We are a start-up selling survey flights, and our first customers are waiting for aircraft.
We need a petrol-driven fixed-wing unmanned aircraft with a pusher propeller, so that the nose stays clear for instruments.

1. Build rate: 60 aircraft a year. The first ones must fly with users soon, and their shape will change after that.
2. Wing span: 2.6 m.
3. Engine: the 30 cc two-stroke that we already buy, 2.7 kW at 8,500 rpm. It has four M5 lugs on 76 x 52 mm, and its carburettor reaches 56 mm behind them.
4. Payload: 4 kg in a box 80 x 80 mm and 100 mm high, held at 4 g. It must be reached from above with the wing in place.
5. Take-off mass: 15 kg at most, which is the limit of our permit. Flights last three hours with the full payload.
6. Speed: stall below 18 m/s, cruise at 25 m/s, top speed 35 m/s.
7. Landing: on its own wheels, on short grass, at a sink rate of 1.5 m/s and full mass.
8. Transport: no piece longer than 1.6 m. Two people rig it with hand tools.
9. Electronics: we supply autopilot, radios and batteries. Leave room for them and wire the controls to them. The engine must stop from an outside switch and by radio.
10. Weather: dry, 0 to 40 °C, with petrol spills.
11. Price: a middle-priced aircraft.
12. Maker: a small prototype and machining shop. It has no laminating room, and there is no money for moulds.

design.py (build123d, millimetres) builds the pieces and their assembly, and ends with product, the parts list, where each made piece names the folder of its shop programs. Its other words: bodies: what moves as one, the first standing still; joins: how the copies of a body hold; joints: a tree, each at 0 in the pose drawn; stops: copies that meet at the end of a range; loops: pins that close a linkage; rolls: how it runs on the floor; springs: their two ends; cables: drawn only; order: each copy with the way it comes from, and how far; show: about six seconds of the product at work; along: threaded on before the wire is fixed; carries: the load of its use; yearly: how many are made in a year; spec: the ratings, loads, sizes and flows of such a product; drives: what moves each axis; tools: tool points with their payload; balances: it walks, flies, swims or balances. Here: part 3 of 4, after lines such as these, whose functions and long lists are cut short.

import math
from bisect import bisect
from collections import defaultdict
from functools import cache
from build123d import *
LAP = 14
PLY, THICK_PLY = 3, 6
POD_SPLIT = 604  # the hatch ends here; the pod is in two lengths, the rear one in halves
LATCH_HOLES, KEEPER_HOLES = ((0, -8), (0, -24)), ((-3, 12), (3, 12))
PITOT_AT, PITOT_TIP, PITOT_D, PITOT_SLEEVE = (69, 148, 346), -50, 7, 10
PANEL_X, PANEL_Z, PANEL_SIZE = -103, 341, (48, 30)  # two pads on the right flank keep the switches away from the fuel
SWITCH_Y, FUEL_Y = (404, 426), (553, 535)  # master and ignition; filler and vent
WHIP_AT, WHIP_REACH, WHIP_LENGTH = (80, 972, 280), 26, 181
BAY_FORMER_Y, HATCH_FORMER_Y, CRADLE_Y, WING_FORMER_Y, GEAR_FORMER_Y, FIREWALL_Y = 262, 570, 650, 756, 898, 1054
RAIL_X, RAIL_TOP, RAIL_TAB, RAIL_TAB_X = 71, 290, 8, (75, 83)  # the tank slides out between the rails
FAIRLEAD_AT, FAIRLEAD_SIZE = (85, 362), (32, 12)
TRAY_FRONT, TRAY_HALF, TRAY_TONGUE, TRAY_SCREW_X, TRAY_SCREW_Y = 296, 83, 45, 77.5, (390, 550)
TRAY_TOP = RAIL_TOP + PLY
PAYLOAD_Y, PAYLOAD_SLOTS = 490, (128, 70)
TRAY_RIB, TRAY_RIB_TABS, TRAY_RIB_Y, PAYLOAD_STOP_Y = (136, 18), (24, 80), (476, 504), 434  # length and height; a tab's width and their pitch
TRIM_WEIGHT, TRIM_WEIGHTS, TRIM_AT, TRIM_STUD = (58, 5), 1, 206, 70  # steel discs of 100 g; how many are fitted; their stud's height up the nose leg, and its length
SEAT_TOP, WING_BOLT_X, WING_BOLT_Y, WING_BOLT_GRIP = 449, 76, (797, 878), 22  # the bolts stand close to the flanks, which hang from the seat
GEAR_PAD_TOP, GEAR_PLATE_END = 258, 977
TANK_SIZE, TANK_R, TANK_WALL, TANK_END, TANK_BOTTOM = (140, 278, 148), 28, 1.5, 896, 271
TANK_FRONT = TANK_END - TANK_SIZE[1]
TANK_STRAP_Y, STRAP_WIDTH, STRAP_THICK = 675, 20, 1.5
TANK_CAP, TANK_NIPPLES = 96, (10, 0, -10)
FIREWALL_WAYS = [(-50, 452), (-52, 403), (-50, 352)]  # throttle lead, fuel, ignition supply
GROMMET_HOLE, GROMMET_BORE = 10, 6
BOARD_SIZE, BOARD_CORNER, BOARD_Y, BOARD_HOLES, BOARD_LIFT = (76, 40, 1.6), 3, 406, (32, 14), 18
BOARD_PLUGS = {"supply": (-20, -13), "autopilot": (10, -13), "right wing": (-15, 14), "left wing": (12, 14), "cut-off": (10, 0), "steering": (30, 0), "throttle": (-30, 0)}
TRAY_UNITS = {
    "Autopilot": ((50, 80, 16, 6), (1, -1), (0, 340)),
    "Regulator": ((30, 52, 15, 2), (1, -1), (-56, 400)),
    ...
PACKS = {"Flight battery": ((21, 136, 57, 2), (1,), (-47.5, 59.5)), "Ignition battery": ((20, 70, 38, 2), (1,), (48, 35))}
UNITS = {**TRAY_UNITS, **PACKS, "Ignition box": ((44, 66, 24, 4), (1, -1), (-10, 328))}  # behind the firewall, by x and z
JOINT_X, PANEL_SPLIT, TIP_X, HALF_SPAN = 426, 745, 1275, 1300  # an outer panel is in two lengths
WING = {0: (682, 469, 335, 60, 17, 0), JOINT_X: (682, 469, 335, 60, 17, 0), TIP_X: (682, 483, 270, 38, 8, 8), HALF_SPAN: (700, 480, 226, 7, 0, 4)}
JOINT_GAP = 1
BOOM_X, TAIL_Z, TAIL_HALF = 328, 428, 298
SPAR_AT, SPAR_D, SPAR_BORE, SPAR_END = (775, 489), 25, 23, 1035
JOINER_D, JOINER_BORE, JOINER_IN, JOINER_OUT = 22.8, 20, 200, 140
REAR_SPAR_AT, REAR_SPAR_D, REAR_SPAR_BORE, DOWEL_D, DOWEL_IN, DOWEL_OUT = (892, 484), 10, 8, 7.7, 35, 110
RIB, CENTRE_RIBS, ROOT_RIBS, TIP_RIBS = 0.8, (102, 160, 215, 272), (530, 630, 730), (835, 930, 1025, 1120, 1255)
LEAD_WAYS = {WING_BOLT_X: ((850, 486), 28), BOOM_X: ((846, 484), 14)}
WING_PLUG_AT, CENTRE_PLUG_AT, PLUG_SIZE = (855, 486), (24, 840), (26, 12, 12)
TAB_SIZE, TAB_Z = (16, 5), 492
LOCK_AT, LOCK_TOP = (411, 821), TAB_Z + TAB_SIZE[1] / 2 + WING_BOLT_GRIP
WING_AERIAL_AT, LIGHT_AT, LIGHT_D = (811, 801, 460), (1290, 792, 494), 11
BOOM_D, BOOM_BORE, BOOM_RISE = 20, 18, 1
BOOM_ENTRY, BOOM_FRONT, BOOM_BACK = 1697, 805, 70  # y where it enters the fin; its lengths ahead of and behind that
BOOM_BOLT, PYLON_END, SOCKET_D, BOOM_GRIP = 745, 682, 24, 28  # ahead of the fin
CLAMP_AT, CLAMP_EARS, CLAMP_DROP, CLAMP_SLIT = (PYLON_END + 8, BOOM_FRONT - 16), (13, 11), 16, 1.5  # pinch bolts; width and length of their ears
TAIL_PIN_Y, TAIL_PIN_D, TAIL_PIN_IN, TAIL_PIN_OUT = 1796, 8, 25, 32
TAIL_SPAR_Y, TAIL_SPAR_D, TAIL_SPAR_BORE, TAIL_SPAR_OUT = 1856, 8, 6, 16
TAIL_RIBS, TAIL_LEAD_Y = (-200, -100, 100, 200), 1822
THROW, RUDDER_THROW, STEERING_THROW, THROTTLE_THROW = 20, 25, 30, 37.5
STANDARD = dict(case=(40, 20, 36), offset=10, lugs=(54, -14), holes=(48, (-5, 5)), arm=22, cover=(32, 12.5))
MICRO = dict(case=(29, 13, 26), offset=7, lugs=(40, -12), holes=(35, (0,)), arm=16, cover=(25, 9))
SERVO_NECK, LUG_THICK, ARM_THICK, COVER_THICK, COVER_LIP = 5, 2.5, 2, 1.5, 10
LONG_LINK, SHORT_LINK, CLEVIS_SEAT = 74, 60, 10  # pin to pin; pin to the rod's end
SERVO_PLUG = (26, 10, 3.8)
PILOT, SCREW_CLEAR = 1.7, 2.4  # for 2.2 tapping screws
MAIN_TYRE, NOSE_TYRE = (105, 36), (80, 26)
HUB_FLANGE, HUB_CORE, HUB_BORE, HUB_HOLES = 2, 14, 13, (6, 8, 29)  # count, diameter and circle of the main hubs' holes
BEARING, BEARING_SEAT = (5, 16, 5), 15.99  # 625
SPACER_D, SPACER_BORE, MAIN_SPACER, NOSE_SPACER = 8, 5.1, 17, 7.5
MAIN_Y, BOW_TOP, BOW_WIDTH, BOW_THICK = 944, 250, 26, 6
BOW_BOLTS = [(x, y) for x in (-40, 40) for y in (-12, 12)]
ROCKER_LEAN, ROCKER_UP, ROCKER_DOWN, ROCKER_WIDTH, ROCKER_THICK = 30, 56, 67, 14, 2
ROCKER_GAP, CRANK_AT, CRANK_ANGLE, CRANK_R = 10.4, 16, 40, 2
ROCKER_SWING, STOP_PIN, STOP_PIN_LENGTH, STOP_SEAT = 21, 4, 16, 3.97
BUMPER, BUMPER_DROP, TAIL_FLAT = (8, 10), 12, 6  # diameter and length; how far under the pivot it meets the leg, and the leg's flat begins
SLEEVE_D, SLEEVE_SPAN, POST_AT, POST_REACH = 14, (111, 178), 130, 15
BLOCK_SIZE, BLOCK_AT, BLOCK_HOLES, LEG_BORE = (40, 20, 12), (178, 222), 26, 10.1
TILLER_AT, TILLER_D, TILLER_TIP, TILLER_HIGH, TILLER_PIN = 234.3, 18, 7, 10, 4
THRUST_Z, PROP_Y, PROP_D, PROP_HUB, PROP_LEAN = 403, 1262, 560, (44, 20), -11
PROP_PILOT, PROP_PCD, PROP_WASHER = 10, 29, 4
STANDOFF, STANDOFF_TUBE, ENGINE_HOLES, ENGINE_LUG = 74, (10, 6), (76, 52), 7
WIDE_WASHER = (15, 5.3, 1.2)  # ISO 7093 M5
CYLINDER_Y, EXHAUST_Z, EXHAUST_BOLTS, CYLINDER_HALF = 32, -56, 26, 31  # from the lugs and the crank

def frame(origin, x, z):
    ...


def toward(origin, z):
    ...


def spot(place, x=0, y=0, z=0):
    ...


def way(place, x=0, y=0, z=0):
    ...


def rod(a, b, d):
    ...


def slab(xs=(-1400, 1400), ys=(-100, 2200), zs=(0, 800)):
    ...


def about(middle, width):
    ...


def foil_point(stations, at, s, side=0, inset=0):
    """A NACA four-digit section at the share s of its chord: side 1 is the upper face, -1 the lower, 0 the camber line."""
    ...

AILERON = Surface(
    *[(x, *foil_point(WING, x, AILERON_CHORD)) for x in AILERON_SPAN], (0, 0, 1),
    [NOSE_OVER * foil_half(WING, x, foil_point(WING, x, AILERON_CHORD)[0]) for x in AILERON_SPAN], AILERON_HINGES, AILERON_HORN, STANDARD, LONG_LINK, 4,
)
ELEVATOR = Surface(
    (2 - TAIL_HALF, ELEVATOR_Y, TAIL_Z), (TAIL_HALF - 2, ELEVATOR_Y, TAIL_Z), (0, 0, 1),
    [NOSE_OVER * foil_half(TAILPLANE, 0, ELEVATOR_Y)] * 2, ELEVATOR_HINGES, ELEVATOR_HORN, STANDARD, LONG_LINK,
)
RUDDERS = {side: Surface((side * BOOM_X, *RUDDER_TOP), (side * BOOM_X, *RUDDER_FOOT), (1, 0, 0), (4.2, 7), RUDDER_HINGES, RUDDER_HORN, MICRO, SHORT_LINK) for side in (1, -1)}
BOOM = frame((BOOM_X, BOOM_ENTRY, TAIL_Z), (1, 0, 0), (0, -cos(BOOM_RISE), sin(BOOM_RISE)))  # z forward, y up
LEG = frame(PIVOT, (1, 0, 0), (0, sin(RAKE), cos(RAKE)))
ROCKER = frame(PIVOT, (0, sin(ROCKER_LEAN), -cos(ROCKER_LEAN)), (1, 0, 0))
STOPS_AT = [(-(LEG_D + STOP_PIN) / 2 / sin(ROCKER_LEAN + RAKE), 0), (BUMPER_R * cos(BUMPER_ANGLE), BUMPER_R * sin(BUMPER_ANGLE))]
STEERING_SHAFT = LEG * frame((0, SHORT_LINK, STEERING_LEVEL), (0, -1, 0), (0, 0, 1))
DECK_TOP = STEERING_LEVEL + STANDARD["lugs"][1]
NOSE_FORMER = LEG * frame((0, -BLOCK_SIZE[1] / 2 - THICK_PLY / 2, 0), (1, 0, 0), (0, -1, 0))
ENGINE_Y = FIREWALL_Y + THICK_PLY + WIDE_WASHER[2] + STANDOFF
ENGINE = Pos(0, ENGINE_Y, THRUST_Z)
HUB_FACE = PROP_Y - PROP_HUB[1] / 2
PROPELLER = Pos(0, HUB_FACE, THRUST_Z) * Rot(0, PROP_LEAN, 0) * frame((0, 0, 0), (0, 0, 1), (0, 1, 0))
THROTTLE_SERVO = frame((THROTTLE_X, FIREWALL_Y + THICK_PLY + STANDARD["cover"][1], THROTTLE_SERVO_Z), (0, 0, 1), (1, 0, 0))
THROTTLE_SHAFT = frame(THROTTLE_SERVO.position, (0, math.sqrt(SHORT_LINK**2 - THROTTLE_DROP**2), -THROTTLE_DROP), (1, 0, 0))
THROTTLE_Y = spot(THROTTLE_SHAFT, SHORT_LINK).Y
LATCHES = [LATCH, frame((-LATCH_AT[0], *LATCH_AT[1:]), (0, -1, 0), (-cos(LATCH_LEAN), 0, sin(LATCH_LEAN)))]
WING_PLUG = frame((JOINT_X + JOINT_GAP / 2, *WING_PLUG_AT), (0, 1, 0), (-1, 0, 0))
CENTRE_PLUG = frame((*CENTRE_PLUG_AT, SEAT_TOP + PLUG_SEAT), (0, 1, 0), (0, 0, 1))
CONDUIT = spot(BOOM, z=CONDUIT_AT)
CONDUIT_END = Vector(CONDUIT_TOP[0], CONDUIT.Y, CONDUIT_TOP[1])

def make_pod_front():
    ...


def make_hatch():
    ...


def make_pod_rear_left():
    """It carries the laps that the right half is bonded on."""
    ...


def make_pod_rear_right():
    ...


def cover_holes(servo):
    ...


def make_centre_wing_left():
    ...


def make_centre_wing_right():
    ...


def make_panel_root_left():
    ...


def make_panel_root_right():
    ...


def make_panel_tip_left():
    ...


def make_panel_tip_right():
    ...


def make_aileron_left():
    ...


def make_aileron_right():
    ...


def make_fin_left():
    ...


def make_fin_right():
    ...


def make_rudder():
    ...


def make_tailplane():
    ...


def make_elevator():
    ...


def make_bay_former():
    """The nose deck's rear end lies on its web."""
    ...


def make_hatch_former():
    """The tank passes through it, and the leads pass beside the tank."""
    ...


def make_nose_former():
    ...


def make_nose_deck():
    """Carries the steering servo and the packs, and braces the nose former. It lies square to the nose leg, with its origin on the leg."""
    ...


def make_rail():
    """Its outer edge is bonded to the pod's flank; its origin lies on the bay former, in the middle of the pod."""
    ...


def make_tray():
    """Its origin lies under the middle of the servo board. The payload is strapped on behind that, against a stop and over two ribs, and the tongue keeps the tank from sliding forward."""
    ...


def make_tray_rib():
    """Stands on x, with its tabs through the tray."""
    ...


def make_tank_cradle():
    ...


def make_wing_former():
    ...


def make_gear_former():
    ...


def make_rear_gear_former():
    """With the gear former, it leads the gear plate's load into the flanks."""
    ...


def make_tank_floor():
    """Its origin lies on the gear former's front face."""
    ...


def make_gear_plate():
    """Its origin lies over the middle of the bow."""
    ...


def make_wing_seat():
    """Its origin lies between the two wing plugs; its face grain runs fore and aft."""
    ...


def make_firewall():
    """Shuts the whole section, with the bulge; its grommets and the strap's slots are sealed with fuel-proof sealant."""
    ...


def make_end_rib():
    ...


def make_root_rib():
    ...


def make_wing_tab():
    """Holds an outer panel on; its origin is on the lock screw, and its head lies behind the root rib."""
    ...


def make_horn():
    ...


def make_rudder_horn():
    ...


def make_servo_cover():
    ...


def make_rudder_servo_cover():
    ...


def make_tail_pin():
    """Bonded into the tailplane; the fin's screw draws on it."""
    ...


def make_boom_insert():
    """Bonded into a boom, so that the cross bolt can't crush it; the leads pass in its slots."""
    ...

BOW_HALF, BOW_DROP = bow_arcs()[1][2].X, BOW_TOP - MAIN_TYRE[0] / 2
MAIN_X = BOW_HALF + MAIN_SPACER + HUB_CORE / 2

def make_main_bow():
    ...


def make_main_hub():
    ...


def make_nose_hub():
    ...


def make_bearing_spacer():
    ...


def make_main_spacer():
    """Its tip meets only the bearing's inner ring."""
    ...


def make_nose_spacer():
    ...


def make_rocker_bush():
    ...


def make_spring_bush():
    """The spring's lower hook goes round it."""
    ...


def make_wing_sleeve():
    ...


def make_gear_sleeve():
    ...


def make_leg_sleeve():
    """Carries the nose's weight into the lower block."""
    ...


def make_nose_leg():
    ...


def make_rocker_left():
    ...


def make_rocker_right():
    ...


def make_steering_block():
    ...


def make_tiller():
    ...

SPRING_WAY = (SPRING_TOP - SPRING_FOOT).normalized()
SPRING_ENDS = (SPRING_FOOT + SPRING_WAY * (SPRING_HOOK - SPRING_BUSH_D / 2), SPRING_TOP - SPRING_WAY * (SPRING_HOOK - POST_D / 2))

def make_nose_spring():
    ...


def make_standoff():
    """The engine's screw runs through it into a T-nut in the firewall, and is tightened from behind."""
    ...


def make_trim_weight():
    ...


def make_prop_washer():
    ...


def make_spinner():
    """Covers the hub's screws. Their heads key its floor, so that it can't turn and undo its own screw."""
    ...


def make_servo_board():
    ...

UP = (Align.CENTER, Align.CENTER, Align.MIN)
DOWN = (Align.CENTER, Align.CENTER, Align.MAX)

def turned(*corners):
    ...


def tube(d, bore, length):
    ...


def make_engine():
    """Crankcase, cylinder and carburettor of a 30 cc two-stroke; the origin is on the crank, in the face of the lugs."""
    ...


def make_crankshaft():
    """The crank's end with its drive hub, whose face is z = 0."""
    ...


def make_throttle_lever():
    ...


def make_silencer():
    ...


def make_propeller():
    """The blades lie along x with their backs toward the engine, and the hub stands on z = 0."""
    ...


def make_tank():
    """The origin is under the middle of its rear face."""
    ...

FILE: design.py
def make_boom():
    """Its origin is where it enters the fin; it comes cut and drilled for the cross bolt."""
    with BuildPart() as boom:
        with Locations((0, 0, -BOOM_BACK)):
            add(tube(BOOM_D, BOOM_BORE, BOOM_BACK + BOOM_FRONT))
        add(rod((-BOOM_D, 0, BOOM_BOLT), (BOOM_D, 0, BOOM_BOLT), 4.1), mode=Mode.SUBTRACT)
    return boom.part


def make_pitot_tube():
    x, y, _ = PITOT_AT
    tip, step, end = y - PITOT_TIP, y - 106, -22
    with BuildPart() as pitot:
        add(turned((0, end), (PITOT_SLEEVE / 2, end), (PITOT_SLEEVE / 2, step - 4), (PITOT_D / 2, step), (PITOT_D / 2, tip - 5), (2.4, tip - 1.5), (1, tip), (1, tip - 20), (0, tip - 20)))
        add([rod((0, side * 2.6, end), (0, side * 2.6, end - 9), 2.5) for side in (1, -1)])
    return pitot.part


def make_whip_aerial():
    """On an elbow; the origin is on the pod's flank."""
    with BuildPart() as aerial:
        add(Rot(0, 90, 0) * turned((0, -9), (4, -9), (4, 0), (12, 0), (11, 4), (6, 9), (6, WHIP_REACH - 2), (0, WHIP_REACH - 2)))
        add(Pos(WHIP_REACH, 0, 0) * turned((0, 11), (3, 10), (6.5, 5), (6.5, -44), (5.5, -48), (5.5, -70), (2.2, -120), (1.4, -WHIP_LENGTH), (0, -WHIP_LENGTH)))
    return aerial.part


def make_wing_aerial():
    with BuildPart() as aerial:
        add(turned((0, 9), (4, 9), (4, 0), (8, 0), (8, -30), (6, -33), (0, -33)))
        add(Pos(0, 0, -24) * Rot(90, 0, 0) * turned((0, 0), (4.5, 0), (4.5, 42), (5.5, 43), (5.5, 51), (4, 53), (0, 53)))
    return aerial.part


def make_tip_light():
    """Its stem is z, and it lies along x."""
    with BuildPart() as light:
        add(Rot(0, 90, 0) * turned((0, -15), (4, -15), (LIGHT_D / 2, -13), (LIGHT_D / 2, 4), (4, 12), (1.5, 15), (0, 15)))
        add(rod((0, 0, 0), (0, 0, -12), 5))
    return light.part


def make_latch():
    """A toggle latch, shut; its origin is on the seam."""
    with BuildPart() as latch:
        with BuildSketch(Plane.YZ):
            Polygon((-28, 0), (-3, 0), (-3, 5.5), (-9, 6), (-28, 2.5), align=None)
        extrude(amount=4.5, both=True)
        with BuildSketch(Plane.XY.offset(2)):  # bail
            with Locations((0, 1.2)):
                RectangleRounded(11, 17, 2)
                RectangleRounded(8, 14, 0.6, mode=Mode.SUBTRACT)
        extrude(amount=1.5)
        with Locations(*[(x, y, 1) for x, y in LATCH_HOLES]):
            Cylinder(SCREW_CLEAR / 2, 4, mode=Mode.SUBTRACT)
            Cylinder(2.3, 8, align=UP, mode=Mode.SUBTRACT)
    return latch.part


def make_latch_keeper():
    with BuildPart() as keeper:
        with BuildSketch(Plane.XY.offset(-1)):
            with Locations((0, 10)):
                RectangleRounded(11.4, 11, 2)
            with Locations(*KEEPER_HOLES):
                Circle(SCREW_CLEAR / 2, mode=Mode.SUBTRACT)
        extrude(amount=1)
        add(slab(about(0, 6), (5.5, 8.2), (0, 4.5)))
    return keeper.part


def make_rocker_switch():
    with BuildPart() as switch:
        Box(19, 12.7, 11, align=DOWN)
        Box(21, 15, 2, align=UP)
        with GridLocations(7, 0, 2, 1):
            Box(0.8, 4.8, 17.1, align=DOWN)
        with BuildSketch(Plane.XZ):
            Polygon((-8.3, 2), (8.3, 2), (8.3, 5), (-8.3, 3), align=None)
        extrude(amount=5, both=True)
    return switch.part

def make_grommet():
    """A flange on one side, and a bead that is pushed through on the other. It is put round its lead once the plug has passed the hole; its slit is not drawn"""
    r, bore, face = GROMMET_HOLE / 2, GROMMET_BORE / 2, THICK_PLY / 2
    return turned((r, face), (r + 2, face), (r + 1.5, face + 1.5), (bore, face + 1.5), (bore, -face - 2), (r - 0.5, -face - 2), (r + 0.5, -face), (r, -face))


def fuel_fitting(body):
    return turned((1.3, -16), (1.7, -16), (2.2, -13), (1.8, -13), (1.8, -body), (4, -body), (4, 0), (6.5, 0), (6.5, 2), (5, 3), (1.3, 3))


def hexagon(d, flats, high):
    with BuildPart() as nut:
        with BuildSketch():
            RegularPolygon(flats / 2, 6, major_radius=False)
            Circle(d / 2, mode=Mode.SUBTRACT)
        extrude(amount=high)
    return nut.part


# ---------------------------------------------------------------- fitting together
# Each fit_ function places its copies and returns its steps. Places are given for the left side; side = -1 mirrors them.

places, bodies = defaultdict(list), defaultdict(list, airframe=[])
joins, joints, loops, drives, cables = [], [], [], [], []
SIDES = {1: "left", -1: "right"}
X, Y, Z = Vector(1, 0, 0), Vector(0, 1, 0), Vector(0, 0, 1)

# Servo models: size, stall torque in N m, speed in degrees a second. They bear a third of the stall torque for good.
# An aileron asks 0.3 N m in cruise and 0.6 at 35 m/s, the elevator 0.2 and 0.4, a rudder 0.08 and 0.16, the nose wheel 0.35 in a turn of 0.2 g.
SERVOS = {"Throttle servo": (STANDARD, 0.29, 270), "Steering servo": (STANDARD, 1.5, 375), "Aileron servo": (STANDARD, 1.2, 330), "Elevator servo": (STANDARD, 1.5, 375), "Rudder servo": (MICRO, 0.42, 460)}


def hand(v, side=1):
    v = Vector(v)
    return [round(side * v.X, 4), round(v.Y, 4), round(v.Z, 4)]


def put(piece, place=Location(), body="airframe", side=1, flat=False):
    """A piece that is symmetric about its XZ plane (XY if flat) serves on both sides."""
    if side < 0:
        plane = Plane(place)
        place = frame(hand(plane.origin, -1), hand(plane.x_dir, -1), hand(plane.z_dir * (-1 if flat else 1), -1))
    places[piece].append(place)
    bodies[body].append(f"{piece}-{len(places[piece])}")
    return bodies[body][-1]


def step(copies, direction=None, travel=0, side=1, **words):
    words = {"from": hand(direction, side), "travel": travel, **words} if direction is not None else words
    return {"put": [copies] if isinstance(copies, str) else list(copies), **words}


def group(name, steps, *how, **words):
    return [{"group": name, "steps": steps}, step("@" + name, *how, **words)]


def join(how, copy, *others):
    joins.extend([other, copy, how] for other in others)


def hinge(name, on, moves, place, side=1, span=None):
    joints.append({"name": name, "type": "hinge", "on": on, "moves": moves, "at": hand(place.position, side), "axis": hand(way(place, z=1), side), **({"range": list(span)} if span else {})})


def upright(y, thick):
    return frame((0, y + thick / 2, 0), X, -Y)


def fit_blind_nuts(d, plate, seats, direction):
    nuts = [put(f"Blind nut M{d}", toward(at, direction)) for at in seats]
    join("press", plate, *nuts)  # their prongs, which bite into the wood, are not drawn
    return step(nuts, direction, 15)


def fit_servo(name, model, case, shaft, side=1):
    servo, torque, speed = SERVOS[model]
    pair = [put(model, case, side=side), put(model + " arm", shaft * Rot(0, 0, 90), name + " arm", side)]
    holes = [(end * servo["holes"][0] / 2 - servo["offset"], y) for y in servo["holes"][1] for end in (1, -1)]
    screws = [put("Long tapping screw", case * Pos(x, y, servo["lugs"][1] + LUG_THICK), side=side) for x, y in holes]
    drives.append({"joint": name, "by": pair, "rated": round(torque / 3, 2), "peak": torque, "speed": speed})
    return pair, step(screws, way(case, z=1), 20, side)


def servo_foot(servo):
    return Pos(-servo["offset"], 0, -SERVO_NECK - servo["case"][2])


def fit_covered_servo(name, model, case, shaft, side=1, linkage=()):
    """A servo on its cover, which is screwed into a hatch or, for the throttle, onto the firewall. Its plug is taped to its foot, and comes out with it."""
    servo, out = SERVOS[model][0], -1 if name == "throttle" else 1
    cover = put("Servo cover" if servo is STANDARD else "Rudder servo cover", case * frame((-servo["offset"], 0, 0), Z, Y), side=side)
    pair, lug_screws = fit_servo(name, model, case, shaft, side)
    level = servo["cover"][1] - COVER_THICK * (out < 0)
    screws = [put("Short tapping screw", case * toward((x, level, z), Y * out), side=side) for x, z in cover_holes(servo)]
    plug = put("Servo plug", case * servo_foot(servo), side=side)
    join("glue", pair[0], plug)
    steps = [step(cover), step(pair, way(case, y=-1), 45, side), lug_screws, step(plug, way(case, z=-1), 10, side), *linkage]
    return [*group(name + " servo", steps, way(case, y=out), 70, side), step(screws, way(case, y=out), 15, side)]


def fit_pushrod(name, shaft, servo, link, throw, side=1):
    """The arm, the rod and the driven lever make a parallelogram. A clevis screw is threaded into the far cheek, and its nut jams it there."""
    body, reach = name + " rod", servo["arm"]
    ends = [shaft * Pos(0, reach), shaft * Pos(link, reach) * Rot(0, 0, 180)]
    stem = put("Long pushrod" if link == LONG_LINK else "Short pushrod", ends[0] * toward((CLEVIS_SEAT, 0, 0), -X), body, side)
    forks = [put("Clevis", end, body, side) for end in ends]
    nuts = [put("Pushrod nut", end * toward((CLEVIS_SEAT + 6, 0, 0), X), body, side) for end in ends]
    pins = [(put("Clevis screw", end * Pos(0, 0, 3), body, side), put("Clevis nut", end * toward((0, 0, -3), -Z), body, side)) for end in ends]
    hinge(name + " servo", "airframe", name + " arm", shaft, side, (-throw, throw))
    hinge(name + " rod", name + " arm", body, ends[0], side)
    loops.append({"between": [body, name], "at": hand(ends[1].position, side), "axis": hand(way(shaft, z=1), side)})
    steps = [step(stem), *(step(copy, way(end, x=-1), 15, side) for copy, end in zip(nuts + forks, ends + ends))]
    pinning = [one for screw, nut in pins for one in (step(nut, way(shaft, y=1), 8, side), step(screw, way(shaft, z=1), 40 if name == "throttle" else 12, side))]
    return [*group(body, steps, way(shaft, y=1), 12, side), *pinning]


def fit_surface(name, piece, shell, surface, model, throw, side=1, place=Location()):
    part = put(piece, place, name)
    lever = put("Horn" if surface.servo is STANDARD else "Rudder horn", surface.horn, name, side, flat=True)
    pairs = [(put("Hinge fork", at, side=side), put("Hinge eye", at, name, side)) for at in surface.hinges]
    join("glue", part, lever, *(eye for _, eye in pairs))
    join("glue", shell, *(fork for fork, _ in pairs))
    hinge(name, "airframe", name, surface.horn, side, (-throw, throw))
    aft = way(surface.place, y=1)
    steps = [step(part), step(lever, way(surface.horn, y=1), 40, side), *(step(pair, -aft, 45, side) for pair in pairs)]
    return [*group(name, steps, Y if surface.servo is MICRO else aft, 180, side), *fit_covered_servo(name, model, surface.shaft, surface.shaft, side), *fit_pushrod(name, surface.shaft, surface.servo, surface.link, throw, side)]


def fit_wheel(name, kind, axle, on, side=1):
    """The bearings' outer rings are pressed into the hub; the axle clamps their inner rings on the spacer."""
    seat, out = HUB_CORE / 2 - BEARING[2], way(axle, z=1)
    hub, shoe = put(kind + " hub", axle, name, side), put(kind + " tyre", axle, name, side)
    spacer = put("Bearing spacer", axle * Pos(0, 0, -seat), on, side)
    rings = [(put("Bearing outer ring", at, name, side), put("Bearing inner ring", at, on, side)) for at in (axle * Pos(0, 0, seat), axle * Pos(0, 0, -HUB_CORE / 2))]
    join("press", hub, *(outer for outer, _ in rings))
    join("glue", hub, shoe)
    hinge(name, on, name, axle, side)
    return [step(hub), step(rings[0], out, 20, side), step(spacer, -out, 25, side), step(rings[1], -out, 20, side), step(shoe, out, 45, side)]


def fit_unit(name, base, place):
    copy = put(name, place)
    join("glue", base, copy)  # it is foam tape, which peels off for a change
    return copy


def fit_strapped(name, base, how, place, **way_in):
    copy, band = put(name, place), put(name + " strap", place * Pos(0, 0, -THICK_PLY))
    join("tie", band, copy)
    join(how, band, base)
    return [step(copy, **way_in), step(band, in_place="tied")]


def fit_pads(piece, former, y):
    pads = {side: put(piece, Pos(0, y + PLY / 2, TANK_BOTTOM), side=side) for side in SIDES}
    join("glue", former, *pads.values())
    return [step(pad, -X, 20, side) for side, pad in pads.items()]


def fit_rear_pod():
    """The plywood frame is built first. The shell's halves close on it and on the firewall, which they shut in a groove."""
    halves, wall = [put("Pod rear " + word) for word in SIDES.values()], put("Firewall", upright(FIREWALL_Y, THICK_PLY))
    holes = [(x * ENGINE_HOLES[0] / 2, THRUST_Z + z * ENGINE_HOLES[1] / 2) for x in (1, -1) for z in (1, -1)]
    firewall = [
        step(wall),
        step([put("Grommet", toward((x, FIREWALL_Y + THICK_PLY / 2, z), Y)) for x, z in FIREWALL_WAYS], Y, 15),
        fit_blind_nuts(5, wall, [(x, FIREWALL_Y, z) for x, z in holes], -Y),
    ]
    plate = put("Gear plate", Pos(0, MAIN_Y, GEAR_PAD_TOP + THICK_PLY / 2))
    gear_nuts = fit_blind_nuts(5, plate, [(x, MAIN_Y + y, GEAR_PAD_TOP + THICK_PLY) for x, y in BOW_BOLTS], Z)
    formers = [put("Gear former", upright(GEAR_FORMER_Y, THICK_PLY)), put("Wing former", upright(WING_FORMER_Y, PLY))]
    rear_former = put("Rear gear former", upright(GEAR_PLATE_END, PLY))
    cradle, floor = put("Tank cradle", upright(CRADLE_Y, PLY)), put("Tank floor", Pos(0, GEAR_FORMER_Y, TANK_BOTTOM - PLY / 2))
    seat = put("Wing seat", Pos(0, CENTRE_PLUG_AT[1], SEAT_TOP - THICK_PLY / 2))
    seat_nuts = fit_blind_nuts(5, seat, [(side * WING_BOLT_X, y, SEAT_TOP - THICK_PLY) for y in WING_BOLT_Y for side in SIDES], -Z)
    plugs = [put("Wing plug", CENTRE_PLUG, side=side) for side in SIDES]
    whip = put("Whip aerial", Pos(*WHIP_AT))
    join("glue", halves[0], halves[1], whip)
    for half in halves:
        join("glue", half, wall, plate, *formers, rear_former, cradle, seat)
    join("glue", plate, formers[0], rear_former)
    for former in formers:
        join("glue", former, seat, floor)
    join("glue", floor, cradle)
    join("glue", seat, *plugs)
    frame_steps = [
        step(formers[0]),
        step(floor, -Y, 20),
        step(formers[1], -Y, 140),
        step(cradle, -Y, 30),
        *fit_pads("Tank pad", formers[1], WING_FORMER_Y),
        *fit_pads("Cradle pad", cradle, CRADLE_Y),
        *group("gear plate", [step(plate), gear_nuts], Y, 20),
        step(rear_former, Y, 20),
        *group("wing seat", [step(seat), seat_nuts, step(plugs, Z, 30)], Z, 30),
    ]
    return [step(halves[0]), *group("frame", frame_steps, -X, 120), *group("firewall", firewall, -X, 100), step(halves[1], -X, 120), step(whip, X, 30)]


def fit_tank():
    """It goes in through the hatch, and slides aft."""
    tank, band = put("Tank", Pos(0, TANK_END, TANK_BOTTOM)), put("Tank strap", Pos(0, TANK_STRAP_Y, TANK_BOTTOM - PLY))
    join("tie", band, tank)
    join("glue", band, "Tank floor-1")
    return [step(tank, path=[[0, POD_SPLIT - LAP - 1 - TANK_END, 0], [0, 0, 260]]), step(band, in_place="tied")]


def fit_main_gear():
    """Its screws have a nylon locking patch (DIN 267-28)."""
    steps = [step(put("Main bow", Pos(0, MAIN_Y, BOW_TOP)))]
    for side, word in SIDES.items():
        axle = frame((MAIN_X, MAIN_Y, MAIN_TYRE[0] / 2), Y, X)
        wheel = fit_wheel(word + " wheel", "Main", axle, "airframe", side)
        wheel += [step(put("Axle screw", axle * Pos(0, 0, HUB_CORE / 2), side=side), X, 55, side), step(put("Main spacer", toward((BOW_HALF, MAIN_Y, MAIN_TYRE[0] / 2), X), side=side), -X, 40, side)]
        steps += [*group(word + " wheel", wheel, X, 30, side), step(put("Axle nut", toward((BOW_HALF - BOW_THICK, MAIN_Y, MAIN_TYRE[0] / 2), -X), side=side), -X, 15, side)]
    bolts = [put("Gear screw", toward((x, MAIN_Y + y, BOW_TOP - BOW_THICK), -Z)) for x, y in BOW_BOLTS]
    sleeves = [put("Gear sleeve", Pos(x, MAIN_Y + y, BOW_TOP)) for x, y in BOW_BOLTS]
    for sleeve, (x, _) in zip(sleeves, BOW_BOLTS):
        join("glue", f"Pod rear {SIDES[math.copysign(1, x)]}-1", sleeve)
    return [step(sleeves, -Z, 15), *group("main gear", steps, -Z, 40), step(bolts, -Z, 30)]


def fit_engine():
    """The screws of engine, silencer, propeller and spinner are set with thread locker."""
    lever = THROTTLE_SHAFT * Pos(SHORT_LINK, 0) * Rot(0, 0, 90)
    engine, crank = put("Engine", ENGINE), put("Crankshaft", PROPELLER, "propeller")
    hinge("propeller", "airframe", "propeller", PROPELLER * Rot(180, 0, 0))  # clockwise seen from behind, so that it pushes
    hinge("throttle", "airframe", "throttle", lever, span=(-THROTTLE_THROW, THROTTLE_THROW))
    drives.append({"joint": "propeller", "by": [engine, crank], "rated": 3, "peak": 3.3, "speed": 8500 * 6})
    lugs = [ENGINE * toward((x, 0, z), Y) for x in about(0, ENGINE_HOLES[0]) for z in about(0, ENGINE_HOLES[1])]
    screws = [put("Engine screw", at * Pos(0, 0, ENGINE_LUG)) for at in lugs]
    x, z = UNITS["Ignition box"][2]
    *linkage, lever_nut, lever_pin = fit_pushrod("throttle", THROTTLE_SHAFT, STANDARD, SHORT_LINK, THROTTLE_THROW)
    return [
        *fit_covered_servo("throttle", "Throttle servo", THROTTLE_SERVO, THROTTLE_SHAFT, linkage=linkage),
        step([put("Firewall washer", at * Pos(0, 0, -STANDOFF - WIDE_WASHER[2])) for at in lugs], Y, 60),
        step([put("Standoff", at * Pos(0, 0, -STANDOFF)) for at in lugs], Y, 60),
        step([engine, crank, put("Throttle lever", lever, "throttle")], Y, 120),
        step(screws, Y, 100),
        lever_nut,
        lever_pin,
        step(put("Silencer", ENGINE), X, 60),
        step([put("Silencer screw", ENGINE * toward((CYLINDER_HALF + 4, CYLINDER_Y, z), X)) for z in about(EXHAUST_Z, EXHAUST_BOLTS)], X, 25),
        *fit_strapped("Ignition box", "Firewall-1", "glue", frame((x, FIREWALL_Y + THICK_PLY, z), X, Y), path=[[0, 40, 0], [0, 0, -150]]),  # its strap goes in with the firewall
    ]


def fit_propeller():
    top = PROPELLER * Pos(0, 0, PROP_HUB[1] + PROP_WASHER)
    return [
        step(put("Propeller", PROPELLER, "propeller"), Y, 40),
        step(put("Prop washer", PROPELLER * Pos(0, 0, PROP_HUB[1]), "propeller"), Y, 15),
        step([put("Prop screw", top * Rot(0, 0, 45 + 90 * k) * Pos(PROP_PCD / 2, 0), "propeller") for k in range(4)], Y, 45),
        step(put("Spinner", top, "propeller"), Y, 20),
        step(put("Spinner screw", top * Pos(0, 0, 8), "propeller"), Y, 65),
    ]


def fit_tray():
    """With its four screws out, it slides forward and lifts out through the hatch."""
    tray = put("Tray", Pos(0, BOARD_Y, TRAY_TOP - PLY / 2))
    corners = [(x * BOARD_HOLES[0], BOARD_Y + y * BOARD_HOLES[1]) for x in (1, -1) for y in (1, -1)]
    ribs = [put("Tray rib", frame((0, y, RAIL_TOP), X, Y)) for y in TRAY_RIB_Y]
    stop = put("Tray rib", frame((0, PAYLOAD_STOP_Y, TRAY_TOP), X, -Y))
    straps = [put("Payload strap", Pos(0, y, RAIL_TOP)) for y in about(PAYLOAD_Y, PAYLOAD_SLOTS[1])]  # closed on the empty tray
    join("glue", tray, *ribs, stop)
    join("tie", tray, *straps)
    steps = [
        step(tray),
        step(ribs, -Z, 10),
        step(stop, Z, 10),
        step(straps, in_place="tied"),
        step([put("Board post", Pos(x, y, TRAY_TOP)) for x, y in corners], Z, 10),
        step([put("Board screw", toward((x, y, TRAY_TOP - PLY), -Z)) for x, y in corners], -Z, 15),
        step(put("Servo board", Pos(0, BOARD_Y, TRAY_TOP + BOARD_LIFT)), Z, 20),
        step([put("Board screw", Pos(x, y, TRAY_TOP + BOARD_LIFT + BOARD_SIZE[2])) for x, y in corners], Z, 15),
        step([fit_unit(name, tray, Pos(*at, TRAY_TOP)) for name, (*_, at) in TRAY_UNITS.items()], Z, 20),
    ]
    screws = [put("Tray screw", Pos(side * TRAY_SCREW_X, y, TRAY_TOP)) for y in TRAY_SCREW_Y for side in SIDES]
    return [*group("tray", steps, path=[[0, POD_SPLIT - LAP - 1 - TANK_FRONT, 0], [0, 0, 230]]), step(screws, Z, 20)]


def fit_packs():
    return [one for name, (*_, at) in PACKS.items() for one in fit_strapped(name, "Nose deck-1", "tie", LEG * Pos(*at, DECK_TOP), direction=way(LEG, z=1), travel=150)]


def fit_trim_weights():
    """They are stacked on a stud ahead of the nose former, under the hatch. The stud is set in its T-nut with thread locker."""
    face, ahead = NOSE_FORMER * Pos(0, TRIM_AT, THICK_PLY / 2), way(NOSE_FORMER, z=1)
    stack = [face * Pos(0, 0, WIDE_WASHER[2] + k * TRIM_WEIGHT[1]) for k in range(TRIM_WEIGHTS + 1)]
    return [
        step(put("Trim stud", face * Pos(0, 0, TRIM_STUD - THICK_PLY - 1)), ahead, 15),
        step(put("Trim washer", face), ahead, TRIM_STUD),
        *(step(put("Trim weight", at), ahead, TRIM_STUD) for at in stack[:-1]),
        step(put("Trim nut", stack[-1]), ahead, TRIM_STUD),
    ]


def fit_front_pod():
    shell, former = put("Pod front"), put("Nose former", NOSE_FORMER)
    aft, depth = way(LEG, y=1), BLOCK_SIZE[1] / 2
    holes = [(x, at + BLOCK_SIZE[2] / 2) for at in BLOCK_AT for x in about(0, BLOCK_HOLES)]
    deck = put("Nose deck", LEG * Pos(0, 0, DECK_TOP - THICK_PLY / 2))
    nose = [
        step(former),
        fit_blind_nuts(4, former, [spot(LEG, x, -depth - THICK_PLY, z) for x, z in holes], -aft),
        fit_blind_nuts(5, former, [spot(LEG, 0, -depth, TRIM_AT)], aft),
        step([put("Steering block", LEG * Pos(0, 0, at)) for at in BLOCK_AT], aft, 20),
        step([put("Block screw", LEG * toward((x, depth, z), Y)) for x, z in holes], aft, 35),
        step(deck, aft, 50),
        *fit_trim_weights(),
    ]
    formers = [put("Bay former", upright(BAY_FORMER_Y, PLY)), put("Hatch former", upright(HATCH_FORMER_Y, PLY))]
    ladder = [step(formers[0])]
    for side, word in SIDES.items():
        rail = put("Rail", Pos(0, BAY_FORMER_Y, RAIL_TOP - THICK_PLY / 2), side=side, flat=True)
        join("glue", rail, shell, *formers)
        ladder += group(word + " rail", [step(rail), fit_blind_nuts(4, rail, [(side * TRAY_SCREW_X, y, RAIL_TOP - THICK_PLY) for y in TRAY_SCREW_Y], -Z)], Y, 20)
    switches = [put("Switch", frame((PANEL_X, y, PANEL_Z), Z, -X)) for y in SWITCH_Y]
    fittings = [put(name, toward((PANEL_X, y, PANEL_Z), -X)) for name, y in zip(("Filler valve", "Vent fitting"), FUEL_Y)]
    pitot = put("Pitot tube", frame(PITOT_AT, X, -Y))
    steps = [step(shell), *group("nose former", nose, Y, 520), *group("ladder", [*ladder, step(formers[1], Y, 20)], Y, 380), step(switches + fittings, -X, 30), step(pitot, -Y, 230)]
    join("glue", deck, former, formers[0])
    join("glue", shell, former, *formers, pitot, *fittings, "Pod rear left-1", "Pod rear right-1")
    join("press", shell, *switches)  # they snap in by spring ears, which are not drawn
    return group("front pod", steps, -Y, 60)


def fit_nose_gear():
    up, aft, half = way(LEG, z=1), way(LEG, y=1), ROCKER_GAP / 2
    axle, top = ROCKER * Pos(ROCKER_DOWN, 0), ROCKER * Pos(-ROCKER_UP, 0)
    hinge("steering", "airframe", "steering", LEG, span=(-STEERING_THROW, STEERING_THROW))
    hinge("suspension", "steering", "rocker", ROCKER, span=(0, ROCKER_SWING))
    plates = [put("Rocker left", ROCKER * Pos(0, 0, half), "rocker"), put("Rocker right", ROCKER * Pos(0, 0, -half) * Rot(180, 0, 0), "rocker")]
    pins = [put("Stop pin", ROCKER * Pos(*at, -STOP_PIN_LENGTH / 2), "rocker") for at in STOPS_AT]
    bumper = put("Bumper", ROCKER * Pos(*STOPS_AT[1], -BUMPER[1] / 2), "rocker")
    for plate in plates:
        join("press", plate, *pins)
    post = [step(put("Spring post", LEG * toward((0, -POST_REACH - 5, POST_AT), -Y), "steering")), step(put("Post nut", LEG * toward((0, -SLEEVE_D / 2, POST_AT), -Y), "steering"), aft, 20)]
    wide, narrow = HUB_CORE / 2 + NOSE_SPACER + ROCKER_THICK, half + ROCKER_THICK
    leg = [
        step(put("Nose leg", LEG, "steering")),
        step(put("Leg sleeve", LEG * Pos(0, 0, SLEEVE_SPAN[0]), "steering"), up, 150),
        *group("spring post", post, -aft, 20),
        step(put("Rocker bush", ROCKER * Pos(0, 0, -half), "rocker"), X, 20),
        *group("left rocker", [step(plates[0]), step(pins, -X, 10), step(bumper, -X, 20)], X, 25),
        step([put(name, at * Pos(0, 0, narrow), "rocker") for name, at in (("Rocker screw", ROCKER), ("Spring screw", top))], X, 30),
        step(put("Nose axle screw", axle * Pos(0, 0, wide), "rocker"), X, 55),
        step([put("Spring bush", top * Pos(0, 0, -half), "rocker"), put("Nose spacer", axle * Pos(0, 0, HUB_CORE / 2), "rocker")], -X, 55),
        *group("nose wheel", fit_wheel("nose wheel", "Nose", axle, "rocker"), -X, 55),
        step(put("Nose spacer", axle * Pos(0, 0, -HUB_CORE / 2 - NOSE_SPACER), "rocker"), -X, 30),
        step(plates[1], -X, 35),
        step([*(put(name, at * toward((0, 0, -narrow), -Z), "rocker") for name, at in (("Lock nut", ROCKER), ("Spring nut", top))), put("Axle nut", axle * toward((0, 0, -wide), -Z), "rocker")], -X, 20),
        step(put("Nose spring", toward(SPRING_ENDS[0], SPRING_WAY), "steering"), X, 20),
    ]
    pair, screws = fit_servo("steering", "Steering servo", STEERING_SHAFT, STEERING_SHAFT)
    return [
        *group("nose gear", leg, -up, 110),
        step(put("Tiller", LEG * Pos(0, 0, TILLER_AT), "steering"), up, 20),
        step(put("Tiller screw", LEG * toward((0, TILLER_D / 2, TILLER_AT + TILLER_PIN), Y), "steering"), aft, 20),
        step(pair, up, 160),
        screws,
        *fit_pushrod("steering", STEERING_SHAFT, STANDARD, SHORT_LINK, STEERING_THROW),
    ]


def along_span(x, at):
    return frame((x, *at), Y, X)


def fit_centre_wing():
    """Its screws, and those that lock the outer panels, have a nylon locking patch (DIN 267-28).

    The nylon grows with heat and the spars don't, so their ends are waxed and slide in the end ribs.
    """
    halves = {side: put("Centre wing " + word) for side, word in SIDES.items()}
    spars = [put("Centre spar", along_span(-JOINT_X, SPAR_AT)), put("Rear spar", along_span(-JOINT_X, REAR_SPAR_AT))]
    steps = [step(halves[1]), step(spars, X, 2 * JOINT_X + 20), step(halves[-1], -X, JOINT_X + 20)]
    join("glue", *halves.values())
    for side, half in halves.items():
        rib = put("End rib", along_span(JOINT_X - PLY / 2, (0, 0)), side=side, flat=True)
        sockets = [put("Wing socket", WING_PLUG, side=side), put("Wing socket", CENTRE_PLUG, side=side)]
        sleeves = [put("Wing sleeve", Pos(WING_BOLT_X, y, SEAT_TOP), side=side) for y in WING_BOLT_Y]
        lock = put("Wing sleeve", Pos(*LOCK_AT, LOCK_TOP - WING_BOLT_GRIP), side=side)
        join("glue", half, rib, *spars, sockets[1], *sleeves, lock)
        join("glue", rib, sockets[0])
        steps += [step(rib, X, 20, side), step(sockets[0], X, 20, side), step(sockets[1], -Z, 20), step(sleeves, -Z, 30), step(lock, Z, 30)]
    seats = [Pos(side * WING_BOLT_X, y, SEAT_TOP + WING_BOLT_GRIP) for y in WING_BOLT_Y for side in SIDES]
    return [*group("centre wing", steps, Z, 120), step([put("Wing washer", at) for at in seats], Z, 60), step([put("Wing screw", at * Pos(0, 0, 1)) for at in seats], Z, 90)]


def fit_outer_panel(side):
    """The bonds of joiner and dowel cure with the panel plugged on a master end rib.

    The spar is bonded in the inner length, and waxed where it slides in the outer one.
    """
    word, root = SIDES[side], JOINT_X + JOINT_GAP
    inner, outer = put("Panel root " + word), put("Panel tip " + word)
    spar, joiner = put("Panel spar", along_span(root, SPAR_AT), side=side), put("Joiner", along_span(root - JOINER_IN, SPAR_AT), side=side)
    dowel = put("Wing dowel", along_span(root - DOWEL_IN, REAR_SPAR_AT), side=side)
    rib = put("Root rib", along_span(root + PLY / 2, (0, 0)), side=side, flat=True)
    tab, plug = put("Wing tab", Pos(*LOCK_AT, TAB_Z), side=side), put("Wing plug", WING_PLUG, side=side)
    aerial = put("Wing aerial", Pos(side * WING_AERIAL_AT[0], *WING_AERIAL_AT[1:]))
    light = put("Tip light", frame(Vector(LIGHT_AT) + Y * 15, Y, X), side=side)
    join("glue", inner, outer, spar, dowel, rib)
    join("glue", outer, aerial, light)
    join("glue", rib, spar, dowel, tab, plug)
    join("glue", spar, joiner)
    steps = [
        step(inner),
        step(outer, X, 30, side),
        step(spar, -X, SPAR_END - root + 20, side),
        *group(word + " root rib", [step(rib), step(tab, X, 45, side), step(plug, -X, 20, side)], -X, 30, side),
        step([joiner, dowel], -X, JOINER_OUT + 20, side),
        step(aerial, -Z, 20),
        step(light, X, 30, side),
        *fit_surface(word + " aileron", "Aileron " + word, outer, AILERON, "Aileron servo", THROW, side),
    ]
    return [*group(word + " panel", steps, X, JOINER_IN + 20, side), step(put("Lock screw", Pos(*LOCK_AT, LOCK_TOP), side=side), Z, 40)]


def fit_tail():
    """The extension leads are drawn through each boom before its insert and plug are bonded in; the elevator's passes the fin's joint with its socket.

    The spar is bonded in the two inner ribs, and waxed where it slides in the others. The fins' screws have a nylon locking patch (DIN 267-28).
    """
    plane, forward = put("Tailplane"), way(BOOM, z=1)
    spar = put("Tail spar", along_span(-TAIL_HALF - TAIL_SPAR_OUT, (TAIL_SPAR_Y, TAIL_Z)))
    join("glue", plane, spar)
    steps, bolts = [step(plane), step(spar, X, 2 * BOOM_X), *fit_surface("elevator", "Elevator", plane, ELEVATOR, "Elevator servo", THROW)], []
    for side, word in SIDES.items():
        pin = put("Tail pin", along_span(TAIL_HALF + TAIL_PIN_OUT, (TAIL_PIN_Y, TAIL_Z)), side=side)
        shift = Pos((side - 1) * BOOM_X, 0, 0)
        shell, boom, plug = put("Fin " + word, shift), put("Boom", BOOM, side=side), put("Boom plug", BOOM * Pos(0, 0, BOOM_FRONT), side=side)
        insert = put("Boom insert", BOOM * Pos(0, 0, BOOM_BOLT), side=side)
        socket = put("Boom socket", BOOM * Pos(0, 0, BOOM_FRONT), side=side)
        join("press", plug, socket)
        join("glue", plane, pin)
        join("glue", boom, shell, insert, plug)
        unit_steps = [step(shell), step(boom, forward, BOOM_BACK + 20), step(insert, forward, 80), step(plug, forward, 25), step(socket, forward, 15), *fit_surface(word + " rudder", "Rudder", shell, RUDDERS[side], "Rudder servo", RUDDER_THROW, place=shift)]
        steps += [step(pin, X, 40, side), *group(word + " fin", unit_steps, X, 50, side), step(put("Fin screw", along_span(BOOM_X + 11, (TAIL_PIN_Y, TAIL_Z)), side=side), X, 30, side)]
        join("clamp", f"Centre wing {word}-1", boom)
        for screw, grip, y, z in (("Boom screw", BOOM_GRIP, 0, BOOM_BOLT), *(("Clamp screw", CLAMP_EARS[0], -CLAMP_DROP, z) for z in CLAMP_AT)):
            bolts.append(step(put(screw, BOOM * toward((grip / 2, y, z), X), side=side), X, 45, side))
            bolts.append(step(put("Lock nut", BOOM * toward((-grip / 2, y, z), -X), side=side), -X, 20, side))
    return [*group("tail", steps, -forward, 150), *bolts]


def fit_hatch():
    """Its tongue goes under the front flange; each latch's bail lies over its keeper's hook."""
    steps = [step(put("Hatch"), turn={"at": [0, 74, 412], "axis": [1, 0, 0], "angle": 3}, path=[[0, 10, 2], [0, 0, 160]])]
    for at in LATCHES:
        keeper, latch, out = put("Latch keeper", at), put("Latch", at), way(at, z=1)
        join("linked", keeper, latch)
        steps += [step(keeper, out, 10), step([put("Long tapping screw", at * Pos(x, y)) for x, y in KEEPER_HOLES], out, 20)]
        steps += [step(latch, out, 15), step([put("Short tapping screw", at * Pos(x, y, 1)) for x, y in LATCH_HOLES], out, 20)]
    return steps


order = [
    *fit_rear_pod(),
    *fit_main_gear(),
    *fit_engine(),
    *fit_front_pod(),
    *fit_nose_gear(),
    *fit_tank(),
    *fit_tray(),
    *fit_packs(),
    *fit_centre_wing(),
    *fit_tail(),
    *fit_outer_panel(1),
    *fit_outer_panel(-1),
    *fit_propeller(),
    *fit_hatch(),
]


# ---------------------------------------------------------------- cables and hoses
# Flight battery, 7.2 V, 76 Wh: 15 A fuse, master switch, power module, regulator, and a return lead. The mean load is 12 W, so five hours leave a fifth.
# Power module, 5 V: the autopilot, 0.7 A with its radios, apart from the servos' rail; it reports the pack's voltage and current, and a low pack calls the aircraft home.
# Regulator, 6 V: servo board (seven servos, 1 A on average and 11.4 A all stalled, and two tip lights). Each servo and each light has its own resettable fuse there.
# Autopilot: eight pulse lines to the servo board; it feeds and reads the receiver, satellite receiver, airspeed sensor and telemetry radio.
# Servo board: steering servo, throttle servo, ignition cut-off, and a loom to each wing for aileron, rudder, light and (left) elevator.
# Each servo has its own driver and potentiometer, and a twisted lead of three cores of 22 AWG. The wing aerials go to the receiver, the whip to the telemetry radio.
# Ignition battery, 7.2 V, 3.5 Ah, seven hours at 0.5 A: 3 A fuse, ignition switch, cut-off, and a return lead; from the cut-off a twin lead feeds the ignition box, which
# the Hall sensor times. The ignition switch stops the engine by hand; the cut-off does so by radio, or when the master switch is opened.
# Fuel: the carburettor's pump draws from the tank's weighted pickup; the vent rises above the tank before it leaves; the filler shuts by itself.
# A lead is drawn as one round cable, without its cores, the plugs on the tray and the wire ties on the hoses' barbs

WIRE, POWER, SERVO_LEAD, FUEL, AIR = "black rubber", "red plastic", "orange plastic", "yellow plastic", "white plastic"


def lead(d, finish, *corners, side=1):
    """Runs straight from corner to corner, and round each."""
    corners = [Vector(corner) for corner in corners]
    runs = [b - a for a, b in zip(corners, corners[1:])]
    through = [(corners[0], runs[0])]
    for k, (corner, before, after) in enumerate(zip(corners[1:], runs, runs[1:])):
        back = min(max(3.5 * d, 11), before.length * (0.9 if k == 0 else 0.48), after.length * (0.9 if k == len(runs) - 2 else 0.48))
        through += [(corner - before.normalized() * back, before), (corner + after.normalized() * back, after)]
    through.append((corners[-1], runs[-1]))
    cables.append({"d": d, "finish": finish, "through": [["airframe", hand(at, side), hand(run.normalized(), side)] for at, run in through]})


def port(name, end, x=0):
    (_, length, high, _), *_ = UNITS[name]
    return spot(places[name][0], x, end * (length / 2 - 7), high - 2)


def header(name):
    return Vector(BOARD_PLUGS[name][0], BOARD_Y + BOARD_PLUGS[name][1], TRAY_TOP + BOARD_LIFT + BOARD_SIZE[2])


def up(at, z):
    return Vector(at.X, at.Y, z)


def arch(d, finish, a, b, z):
    lead(d, finish, a, up(a, z), up(b, z), b)


def wire_supply():
    """From each pack through its fuse and switch, and back."""
    for d, pack, fuse, y, load, lift in ((3, "Flight battery", "Flight fuse", SWITCH_Y[0], "Power module", 392), (2, "Ignition battery", "Ignition fuse", SWITCH_Y[1], "Ignition cut-off", 385)):
        live, switched = (Vector(PANEL_X + 17.1, y, PANEL_Z + z) for z in (3.5, -3.5))
        arch(d, POWER, port(pack, 1, -4), port(fuse, -1), lift)
        arch(d, WIRE, port(pack, 1, 4), port(load, -1, 3), lift + 10)
        a, b = port(fuse, 1), port(load, -1, -3)
        lead(d, POWER, a, up(a, live.Z), (a.X, y, live.Z), live)
        lead(d, POWER, switched, switched + X * 13, up(b, switched.Z), b)
    arch(3.5, POWER, port("Regulator", 1, 7), header("supply"), 332)
    for x, finish in ((-3, POWER), (3, WIRE)):
        arch(3, finish, port("Power module", 1, x), port("Regulator", -1, x), 322)
    arch(2.5, POWER, port("Power module", 1), port("Autopilot", 1, -15), 327)

def wire_pod():
    lane, tank_cap = TANK_BOTTOM + TANK_SIZE[2] + 7, Vector(0, TANK_FRONT - 20, TANK_BOTTOM + TANK_CAP)

    def aft(a, lift, x, end=GEAR_FORMER_Y + 30):
        """Along the flank past the payload, through a fairlead, and over the tank."""
        flank, z = math.copysign(FAIRLEAD_AT[0], x), FAIRLEAD_AT[1] + lift
        return [a, up(a, z), (flank, a.Y + 30, z), (flank, POD_SPLIT, z), (flank, CRADLE_Y, lane), (x, WING_FORMER_Y - 30, lane), (x, end, lane)]

    arch(3, WIRE, port("Autopilot", 1, -10), header("autopilot"), 336)
    for k, (name, end) in enumerate((("Satellite receiver", 1), ("Receiver", -1), ("Airspeed sensor", 1), ("Telemetry radio", -1))):
        arch(2, WIRE, port(name, end), port("Autopilot", -1, 12 - 8 * k), 322 + 3 * k)
    for side in SIDES:
        barb, sensor = spot(places["Pitot tube"][0], 0, side * 2.6, -31), port("Airspeed sensor", -1, 3 * side)
        lead(4, AIR, barb, barb + Y * 100, up(sensor, barb.Z), sensor)
        plug = Vector(hand(spot(CENTRE_PLUG, 0, 0, -PLUG_SIZE[2]), side))
        lead(4.5, WIRE, *aft(header(SIDES[side] + " wing"), -9, plug.X, plug.Y - 22), plug - Y * 5)
        lead(2, WIRE, *aft(port("Receiver", 1, 4 * side), -2, side * 32, plug.Y - 8), plug + Y * 8)
    a, b = header("steering"), spot(STEERING_SHAFT, -24, STANDARD["case"][1] / 2, -36)
    lead(3, SERVO_LEAD, a, up(a, 340), (a.X, TRAY_FRONT - 12, 340), (a.X, TRAY_FRONT - 12, b.Z), (a.X, b.Y, b.Z), b)
    b, (x, z) = spot(THROTTLE_SERVO * servo_foot(STANDARD), 8, 0, -SERVO_PLUG[2]), FIREWALL_WAYS[0]
    lead(3, SERVO_LEAD, *aft(header("throttle"), 4, -39), (x, 1010, z), (x, b.Y, z), b)
    arch(2, SERVO_LEAD, header("cut-off"), port("Ignition cut-off", 1, 3), 330)
    b, (x, z) = port("Ignition box", -1, -12), FIREWALL_WAYS[2]
    lead(3, POWER, *aft(port("Ignition cut-off", 1, -3), 10, -46), (x, 1010, z), (x, b.Y + 22, z), b + Y * 22, b)
    a, cap = port("Ignition box", 1), spot(ENGINE, -8.5, CYLINDER_Y, -128)
    lead(5, WIRE, a, a + Y * 25, (-40, ENGINE_Y, cap.Z), (-40, cap.Y, cap.Z), cap)
    a, hall = port("Ignition box", -1), Vector(-25, HUB_FACE - 19, THRUST_Z)
    lead(2, WIRE, a, a + Y * 34, (-44, ENGINE_Y - 5, a.Z), (-44, ENGINE_Y + 50, a.Z), hall - X * 18, hall)
    whip = Vector(WHIP_AT) - X * 9
    lead(2, WIRE, *aft(port("Telemetry radio", 1), 4, 48), (40, WHIP_AT[1], 380), up(whip - X * 30, WHIP_AT[2]), whip)
    (x, z), nipple = FIREWALL_WAYS[1], Vector(-24, THROTTLE_Y, THRUST_Z)
    (fill, vent, feed), (filler, outlet) = [tank_cap + X * at for at in TANK_NIPPLES], [Vector(PANEL_X + 16, y, PANEL_Z) for y in FUEL_Y]
    lead(5, FUEL, feed, feed - Y * 22, (-55, feed.Y - 22, feed.Z + 10), (-55, POD_SPLIT - 16, lane - 1), (-55, GEAR_FORMER_Y + 30, lane - 1), (x, 1010, z), (x, nipple.Y, z), nipple)
    lead(5, FUEL, fill, (fill.X, filler.Y, fill.Z), filler + X * 30, filler)
    lead(5, FUEL, vent, vent - Y * 30, up(vent - Y * 30, lane + 25), up(outlet + X * 22, lane + 25), outlet + X * 22, outlet)


def wire_wing(side):
    wing = lambda x, s, lift=0: Vector(x, *foil_point(WING, x, s)) + Z * lift
    a, b = (spot(CENTRE_PLUG, x, 0, PLUG_SIZE[2]) for x in (6, -6))
    joint, boom, (hole, _) = spot(WING_PLUG, z=PLUG_SIZE[2]), spot(BOOM, z=BOOM_FRONT + 12), LEAD_WAYS[BOOM_X]
    lead(4, WIRE, a, up(a, joint.Z), wing(120, 0.5), (BOOM_X - 60, *hole), (BOOM_X + 20, *hole), joint - X * 30, joint, side=side)
    slack = [(x, y, 494) for x, y in ((CENTRE_RIBS[3] + 10, CONDUIT.Y), (CENTRE_RIBS[3] + 10, SPAR_AT[0] + 17), (CONDUIT_END.X, SPAR_AT[0] + 17), (CONDUIT_END.X, CONDUIT.Y))]
    lead(4, WIRE, b, up(b, 494), (WING_BOLT_X, LEAD_WAYS[WING_BOLT_X][0][0] - 3, 494), (CENTRE_RIBS[2], CONDUIT.Y, 494), *slack, CONDUIT_END, CONDUIT, boom, side=side)
    ail, lamp, coax = (spot(WING_PLUG, x, 0, -PLUG_SIZE[2]) for x in (7, 0, -7))
    servo = spot(AILERON.shaft * servo_foot(STANDARD), SERVO_PLUG[0] / 2, 0, -SERVO_PLUG[2] / 2)
    lead(3, SERVO_LEAD, ail, ail + X * 40, wing(820, 0.56, 3), wing(875, 0.6, 9), servo + Y * 26 + Z * 8, servo, side=side)
    stem = Vector(LIGHT_AT) + Vector(-12, 15, 0)
    lead(2, POWER, lamp, lamp + X * 40, wing(820, 0.53, 5), wing(890, 0.52, 11), wing(950, 0.53, 2), wing(1200, 0.5), stem - X * 14 + Y * 4, stem, side=side)
    stud = Vector(WING_AERIAL_AT) + Z * 9
    lead(2, WIRE, coax, coax + X * 40, wing(760, 0.48), stud + Z * 20, stud, side=side)
    run = lambda y: [spot(BOOM, 0, y, z) for z in (BOOM_FRONT - 12, -BOOM_BACK - 12)]
    servo = [hand(spot(RUDDERS[side].shaft * servo_foot(MICRO), z=z - SERVO_PLUG[2]), side) for z in (-20, 0)]
    lead(3, SERVO_LEAD, *run(6), *servo, side=side)
    if side > 0:
        servo = spot(ELEVATOR.shaft * servo_foot(STANDARD), z=-SERVO_PLUG[2])
        lead(3, SERVO_LEAD, *run(-6), (TAIL_HALF, TAIL_PIN_Y - 20, TAIL_Z), (TAIL_RIBS[2] - 10, TAIL_PIN_Y - 20, TAIL_Z), servo + X * 25, servo)


wire_supply()
wire_pod()
wire_wing(1)
wire_wing(-1)


def copies(piece, part):
    return [place * part for place in places[piece]]


if __name__ == "__main__":
    assembly = Compound(children=[
        *copies("Pod front", make_pod_front()),  # Pod front
        *copies("Pod rear left", make_pod_rear_left()),  # Pod rear left
        *copies("Pod rear right", make_pod_rear_right()),  # Pod rear right
        *copies("Hatch", make_hatch()),  # Hatch
        *copies("Nose former", make_nose_former()),  # Nose former
        *copies("Nose deck", make_nose_deck()),  # Nose deck
        *copies("Bay former", make_bay_former()),  # Bay former
        *copies("Hatch former", make_hatch_former()),  # Hatch former
        *copies("Rail", make_rail()),  # Rail
        *copies("Tray", make_tray()),  # Tray
        *copies("Tray rib", make_tray_rib()),  # Tray rib
        *copies("Tank cradle", make_tank_cradle()),  # Tank cradle
        *copies("Tank floor", make_tank_floor()),  # Tank floor
        *copies("Wing former", make_wing_former()),  # Wing former
        *copies("Gear former", make_gear_former()),  # Gear former
        *copies("Rear gear former", make_rear_gear_former()),  # Rear gear former
        *copies("Gear plate", make_gear_plate()),  # Gear plate
        *copies("Wing seat", make_wing_seat()),  # Wing seat
        *copies("Firewall", make_firewall()),  # Firewall
        *copies("Centre wing left", make_centre_wing_left()),  # Centre wing left
        *copies("Centre wing right", make_centre_wing_right()),  # Centre wing right
        *copies("End rib", make_end_rib()),  # End rib
        *copies("Panel root left", make_panel_root_left()),  # Panel root left
        *copies("Panel root right", make_panel_root_right()),  # Panel root right
        *copies("Panel tip left", make_panel_tip_left()),  # Panel tip left
        *copies("Panel tip right", make_panel_tip_right()),  # Panel tip right
        *copies("Root rib", make_root_rib()),  # Root rib
        *copies("Wing tab", make_wing_tab()),  # Wing tab
        *copies("Wing sleeve", make_wing_sleeve()),  # Wing sleeve
        *copies("Aileron left", make_aileron_left()),  # Aileron left
        *copies("Aileron right", make_aileron_right()),  # Aileron right
        *copies("Fin left", make_fin_left()),  # Fin left
        *copies("Fin right", make_fin_right()),  # Fin right
        *copies("Rudder", make_rudder()),  # Rudder
        *copies("Tailplane", make_tailplane()),  # Tailplane
        *copies("Elevator", make_elevator()),  # Elevator
        *copies("Tail pin", make_tail_pin()),  # Tail pin
        *copies("Boom insert", make_boom_insert()),  # Boom insert
        *copies("Horn", make_horn()),  # Horn
        *copies("Rudder horn", make_rudder_horn()),  # Rudder horn
        *copies("Servo cover", make_servo_cover()),  # Servo cover
        *copies("Rudder servo cover", make_rudder_servo_cover()),  # Rudder servo cover
        *copies("Main bow", make_main_bow()),  # Main bow
        *copies("Gear sleeve", make_gear_sleeve()),  # Gear sleeve
        *copies("Main hub", make_main_hub()),  # Main hub
        *copies("Nose hub", make_nose_hub()),  # Nose hub
        *copies("Bearing spacer", make_bearing_spacer()),  # Bearing spacer
        *copies("Main spacer", make_main_spacer()),  # Main spacer
        *copies("Nose spacer", make_nose_spacer()),  # Nose spacer
        *copies("Nose leg", make_nose_leg()),  # Nose leg
        *copies("Leg sleeve", make_leg_sleeve()),  # Leg sleeve
        *copies("Rocker left", make_rocker_left()),  # Rocker left
        *copies("Rocker right", make_rocker_right()),  # Rocker right
        *copies("Rocker bush", make_rocker_bush()),  # Rocker bush
        *copies("Spring bush", make_spring_bush()),  # Spring bush
        *copies("Nose spring", make_nose_spring()),  # Nose spring
        *copies("Steering block", make_steering_block()),  # Steering block
        *copies("Tiller", make_tiller()),  # Tiller
        *copies("Standoff", make_standoff()),  # Standoff
        *copies("Trim weight", make_trim_weight()),  # Trim weight
        *copies("Prop washer", make_prop_washer()),  # Prop washer
        *copies("Spinner", make_spinner()),  # Spinner
        *copies("Servo board", make_servo_board()),  # Servo board
        *copies("Engine", make_engine()),  # Engine
        *copies("Crankshaft", make_crankshaft()),  # Crankshaft
        *copies("Throttle lever", make_throttle_lever()),  # Throttle lever
        *copies("Silencer", make_silencer()),  # Silencer
        *copies("Propeller", make_propeller()),  # Propeller
        *copies("Tank", make_tank()),  # Tank
        *copies("Boom", make_boom()),  # Boom
        *copies("Pitot tube", make_pitot_tube()),  # Pitot tube
        *copies("Whip aerial", make_whip_aerial()),  # Whip aerial
        *copies("Wing aerial", make_wing_aerial()),  # Wing aerial
        *copies("Tip light", make_tip_light()),  # Tip light
        *copies("Latch", make_latch()),  # Latch
        *copies("Latch keeper", make_latch_keeper()),  # Latch keeper
        *copies("Grommet", make_grommet()),  # Grommet
        *copies("Centre spar", tube(SPAR_D, SPAR_BORE, 2 * JOINT_X)),  # Centre spar
        *copies("Rear spar", tube(REAR_SPAR_D, REAR_SPAR_BORE, 2 * JOINT_X)),  # Rear spar
        *copies("Panel spar", tube(SPAR_D, SPAR_BORE, SPAR_END - JOINT_X - JOINT_GAP)),  # Panel spar
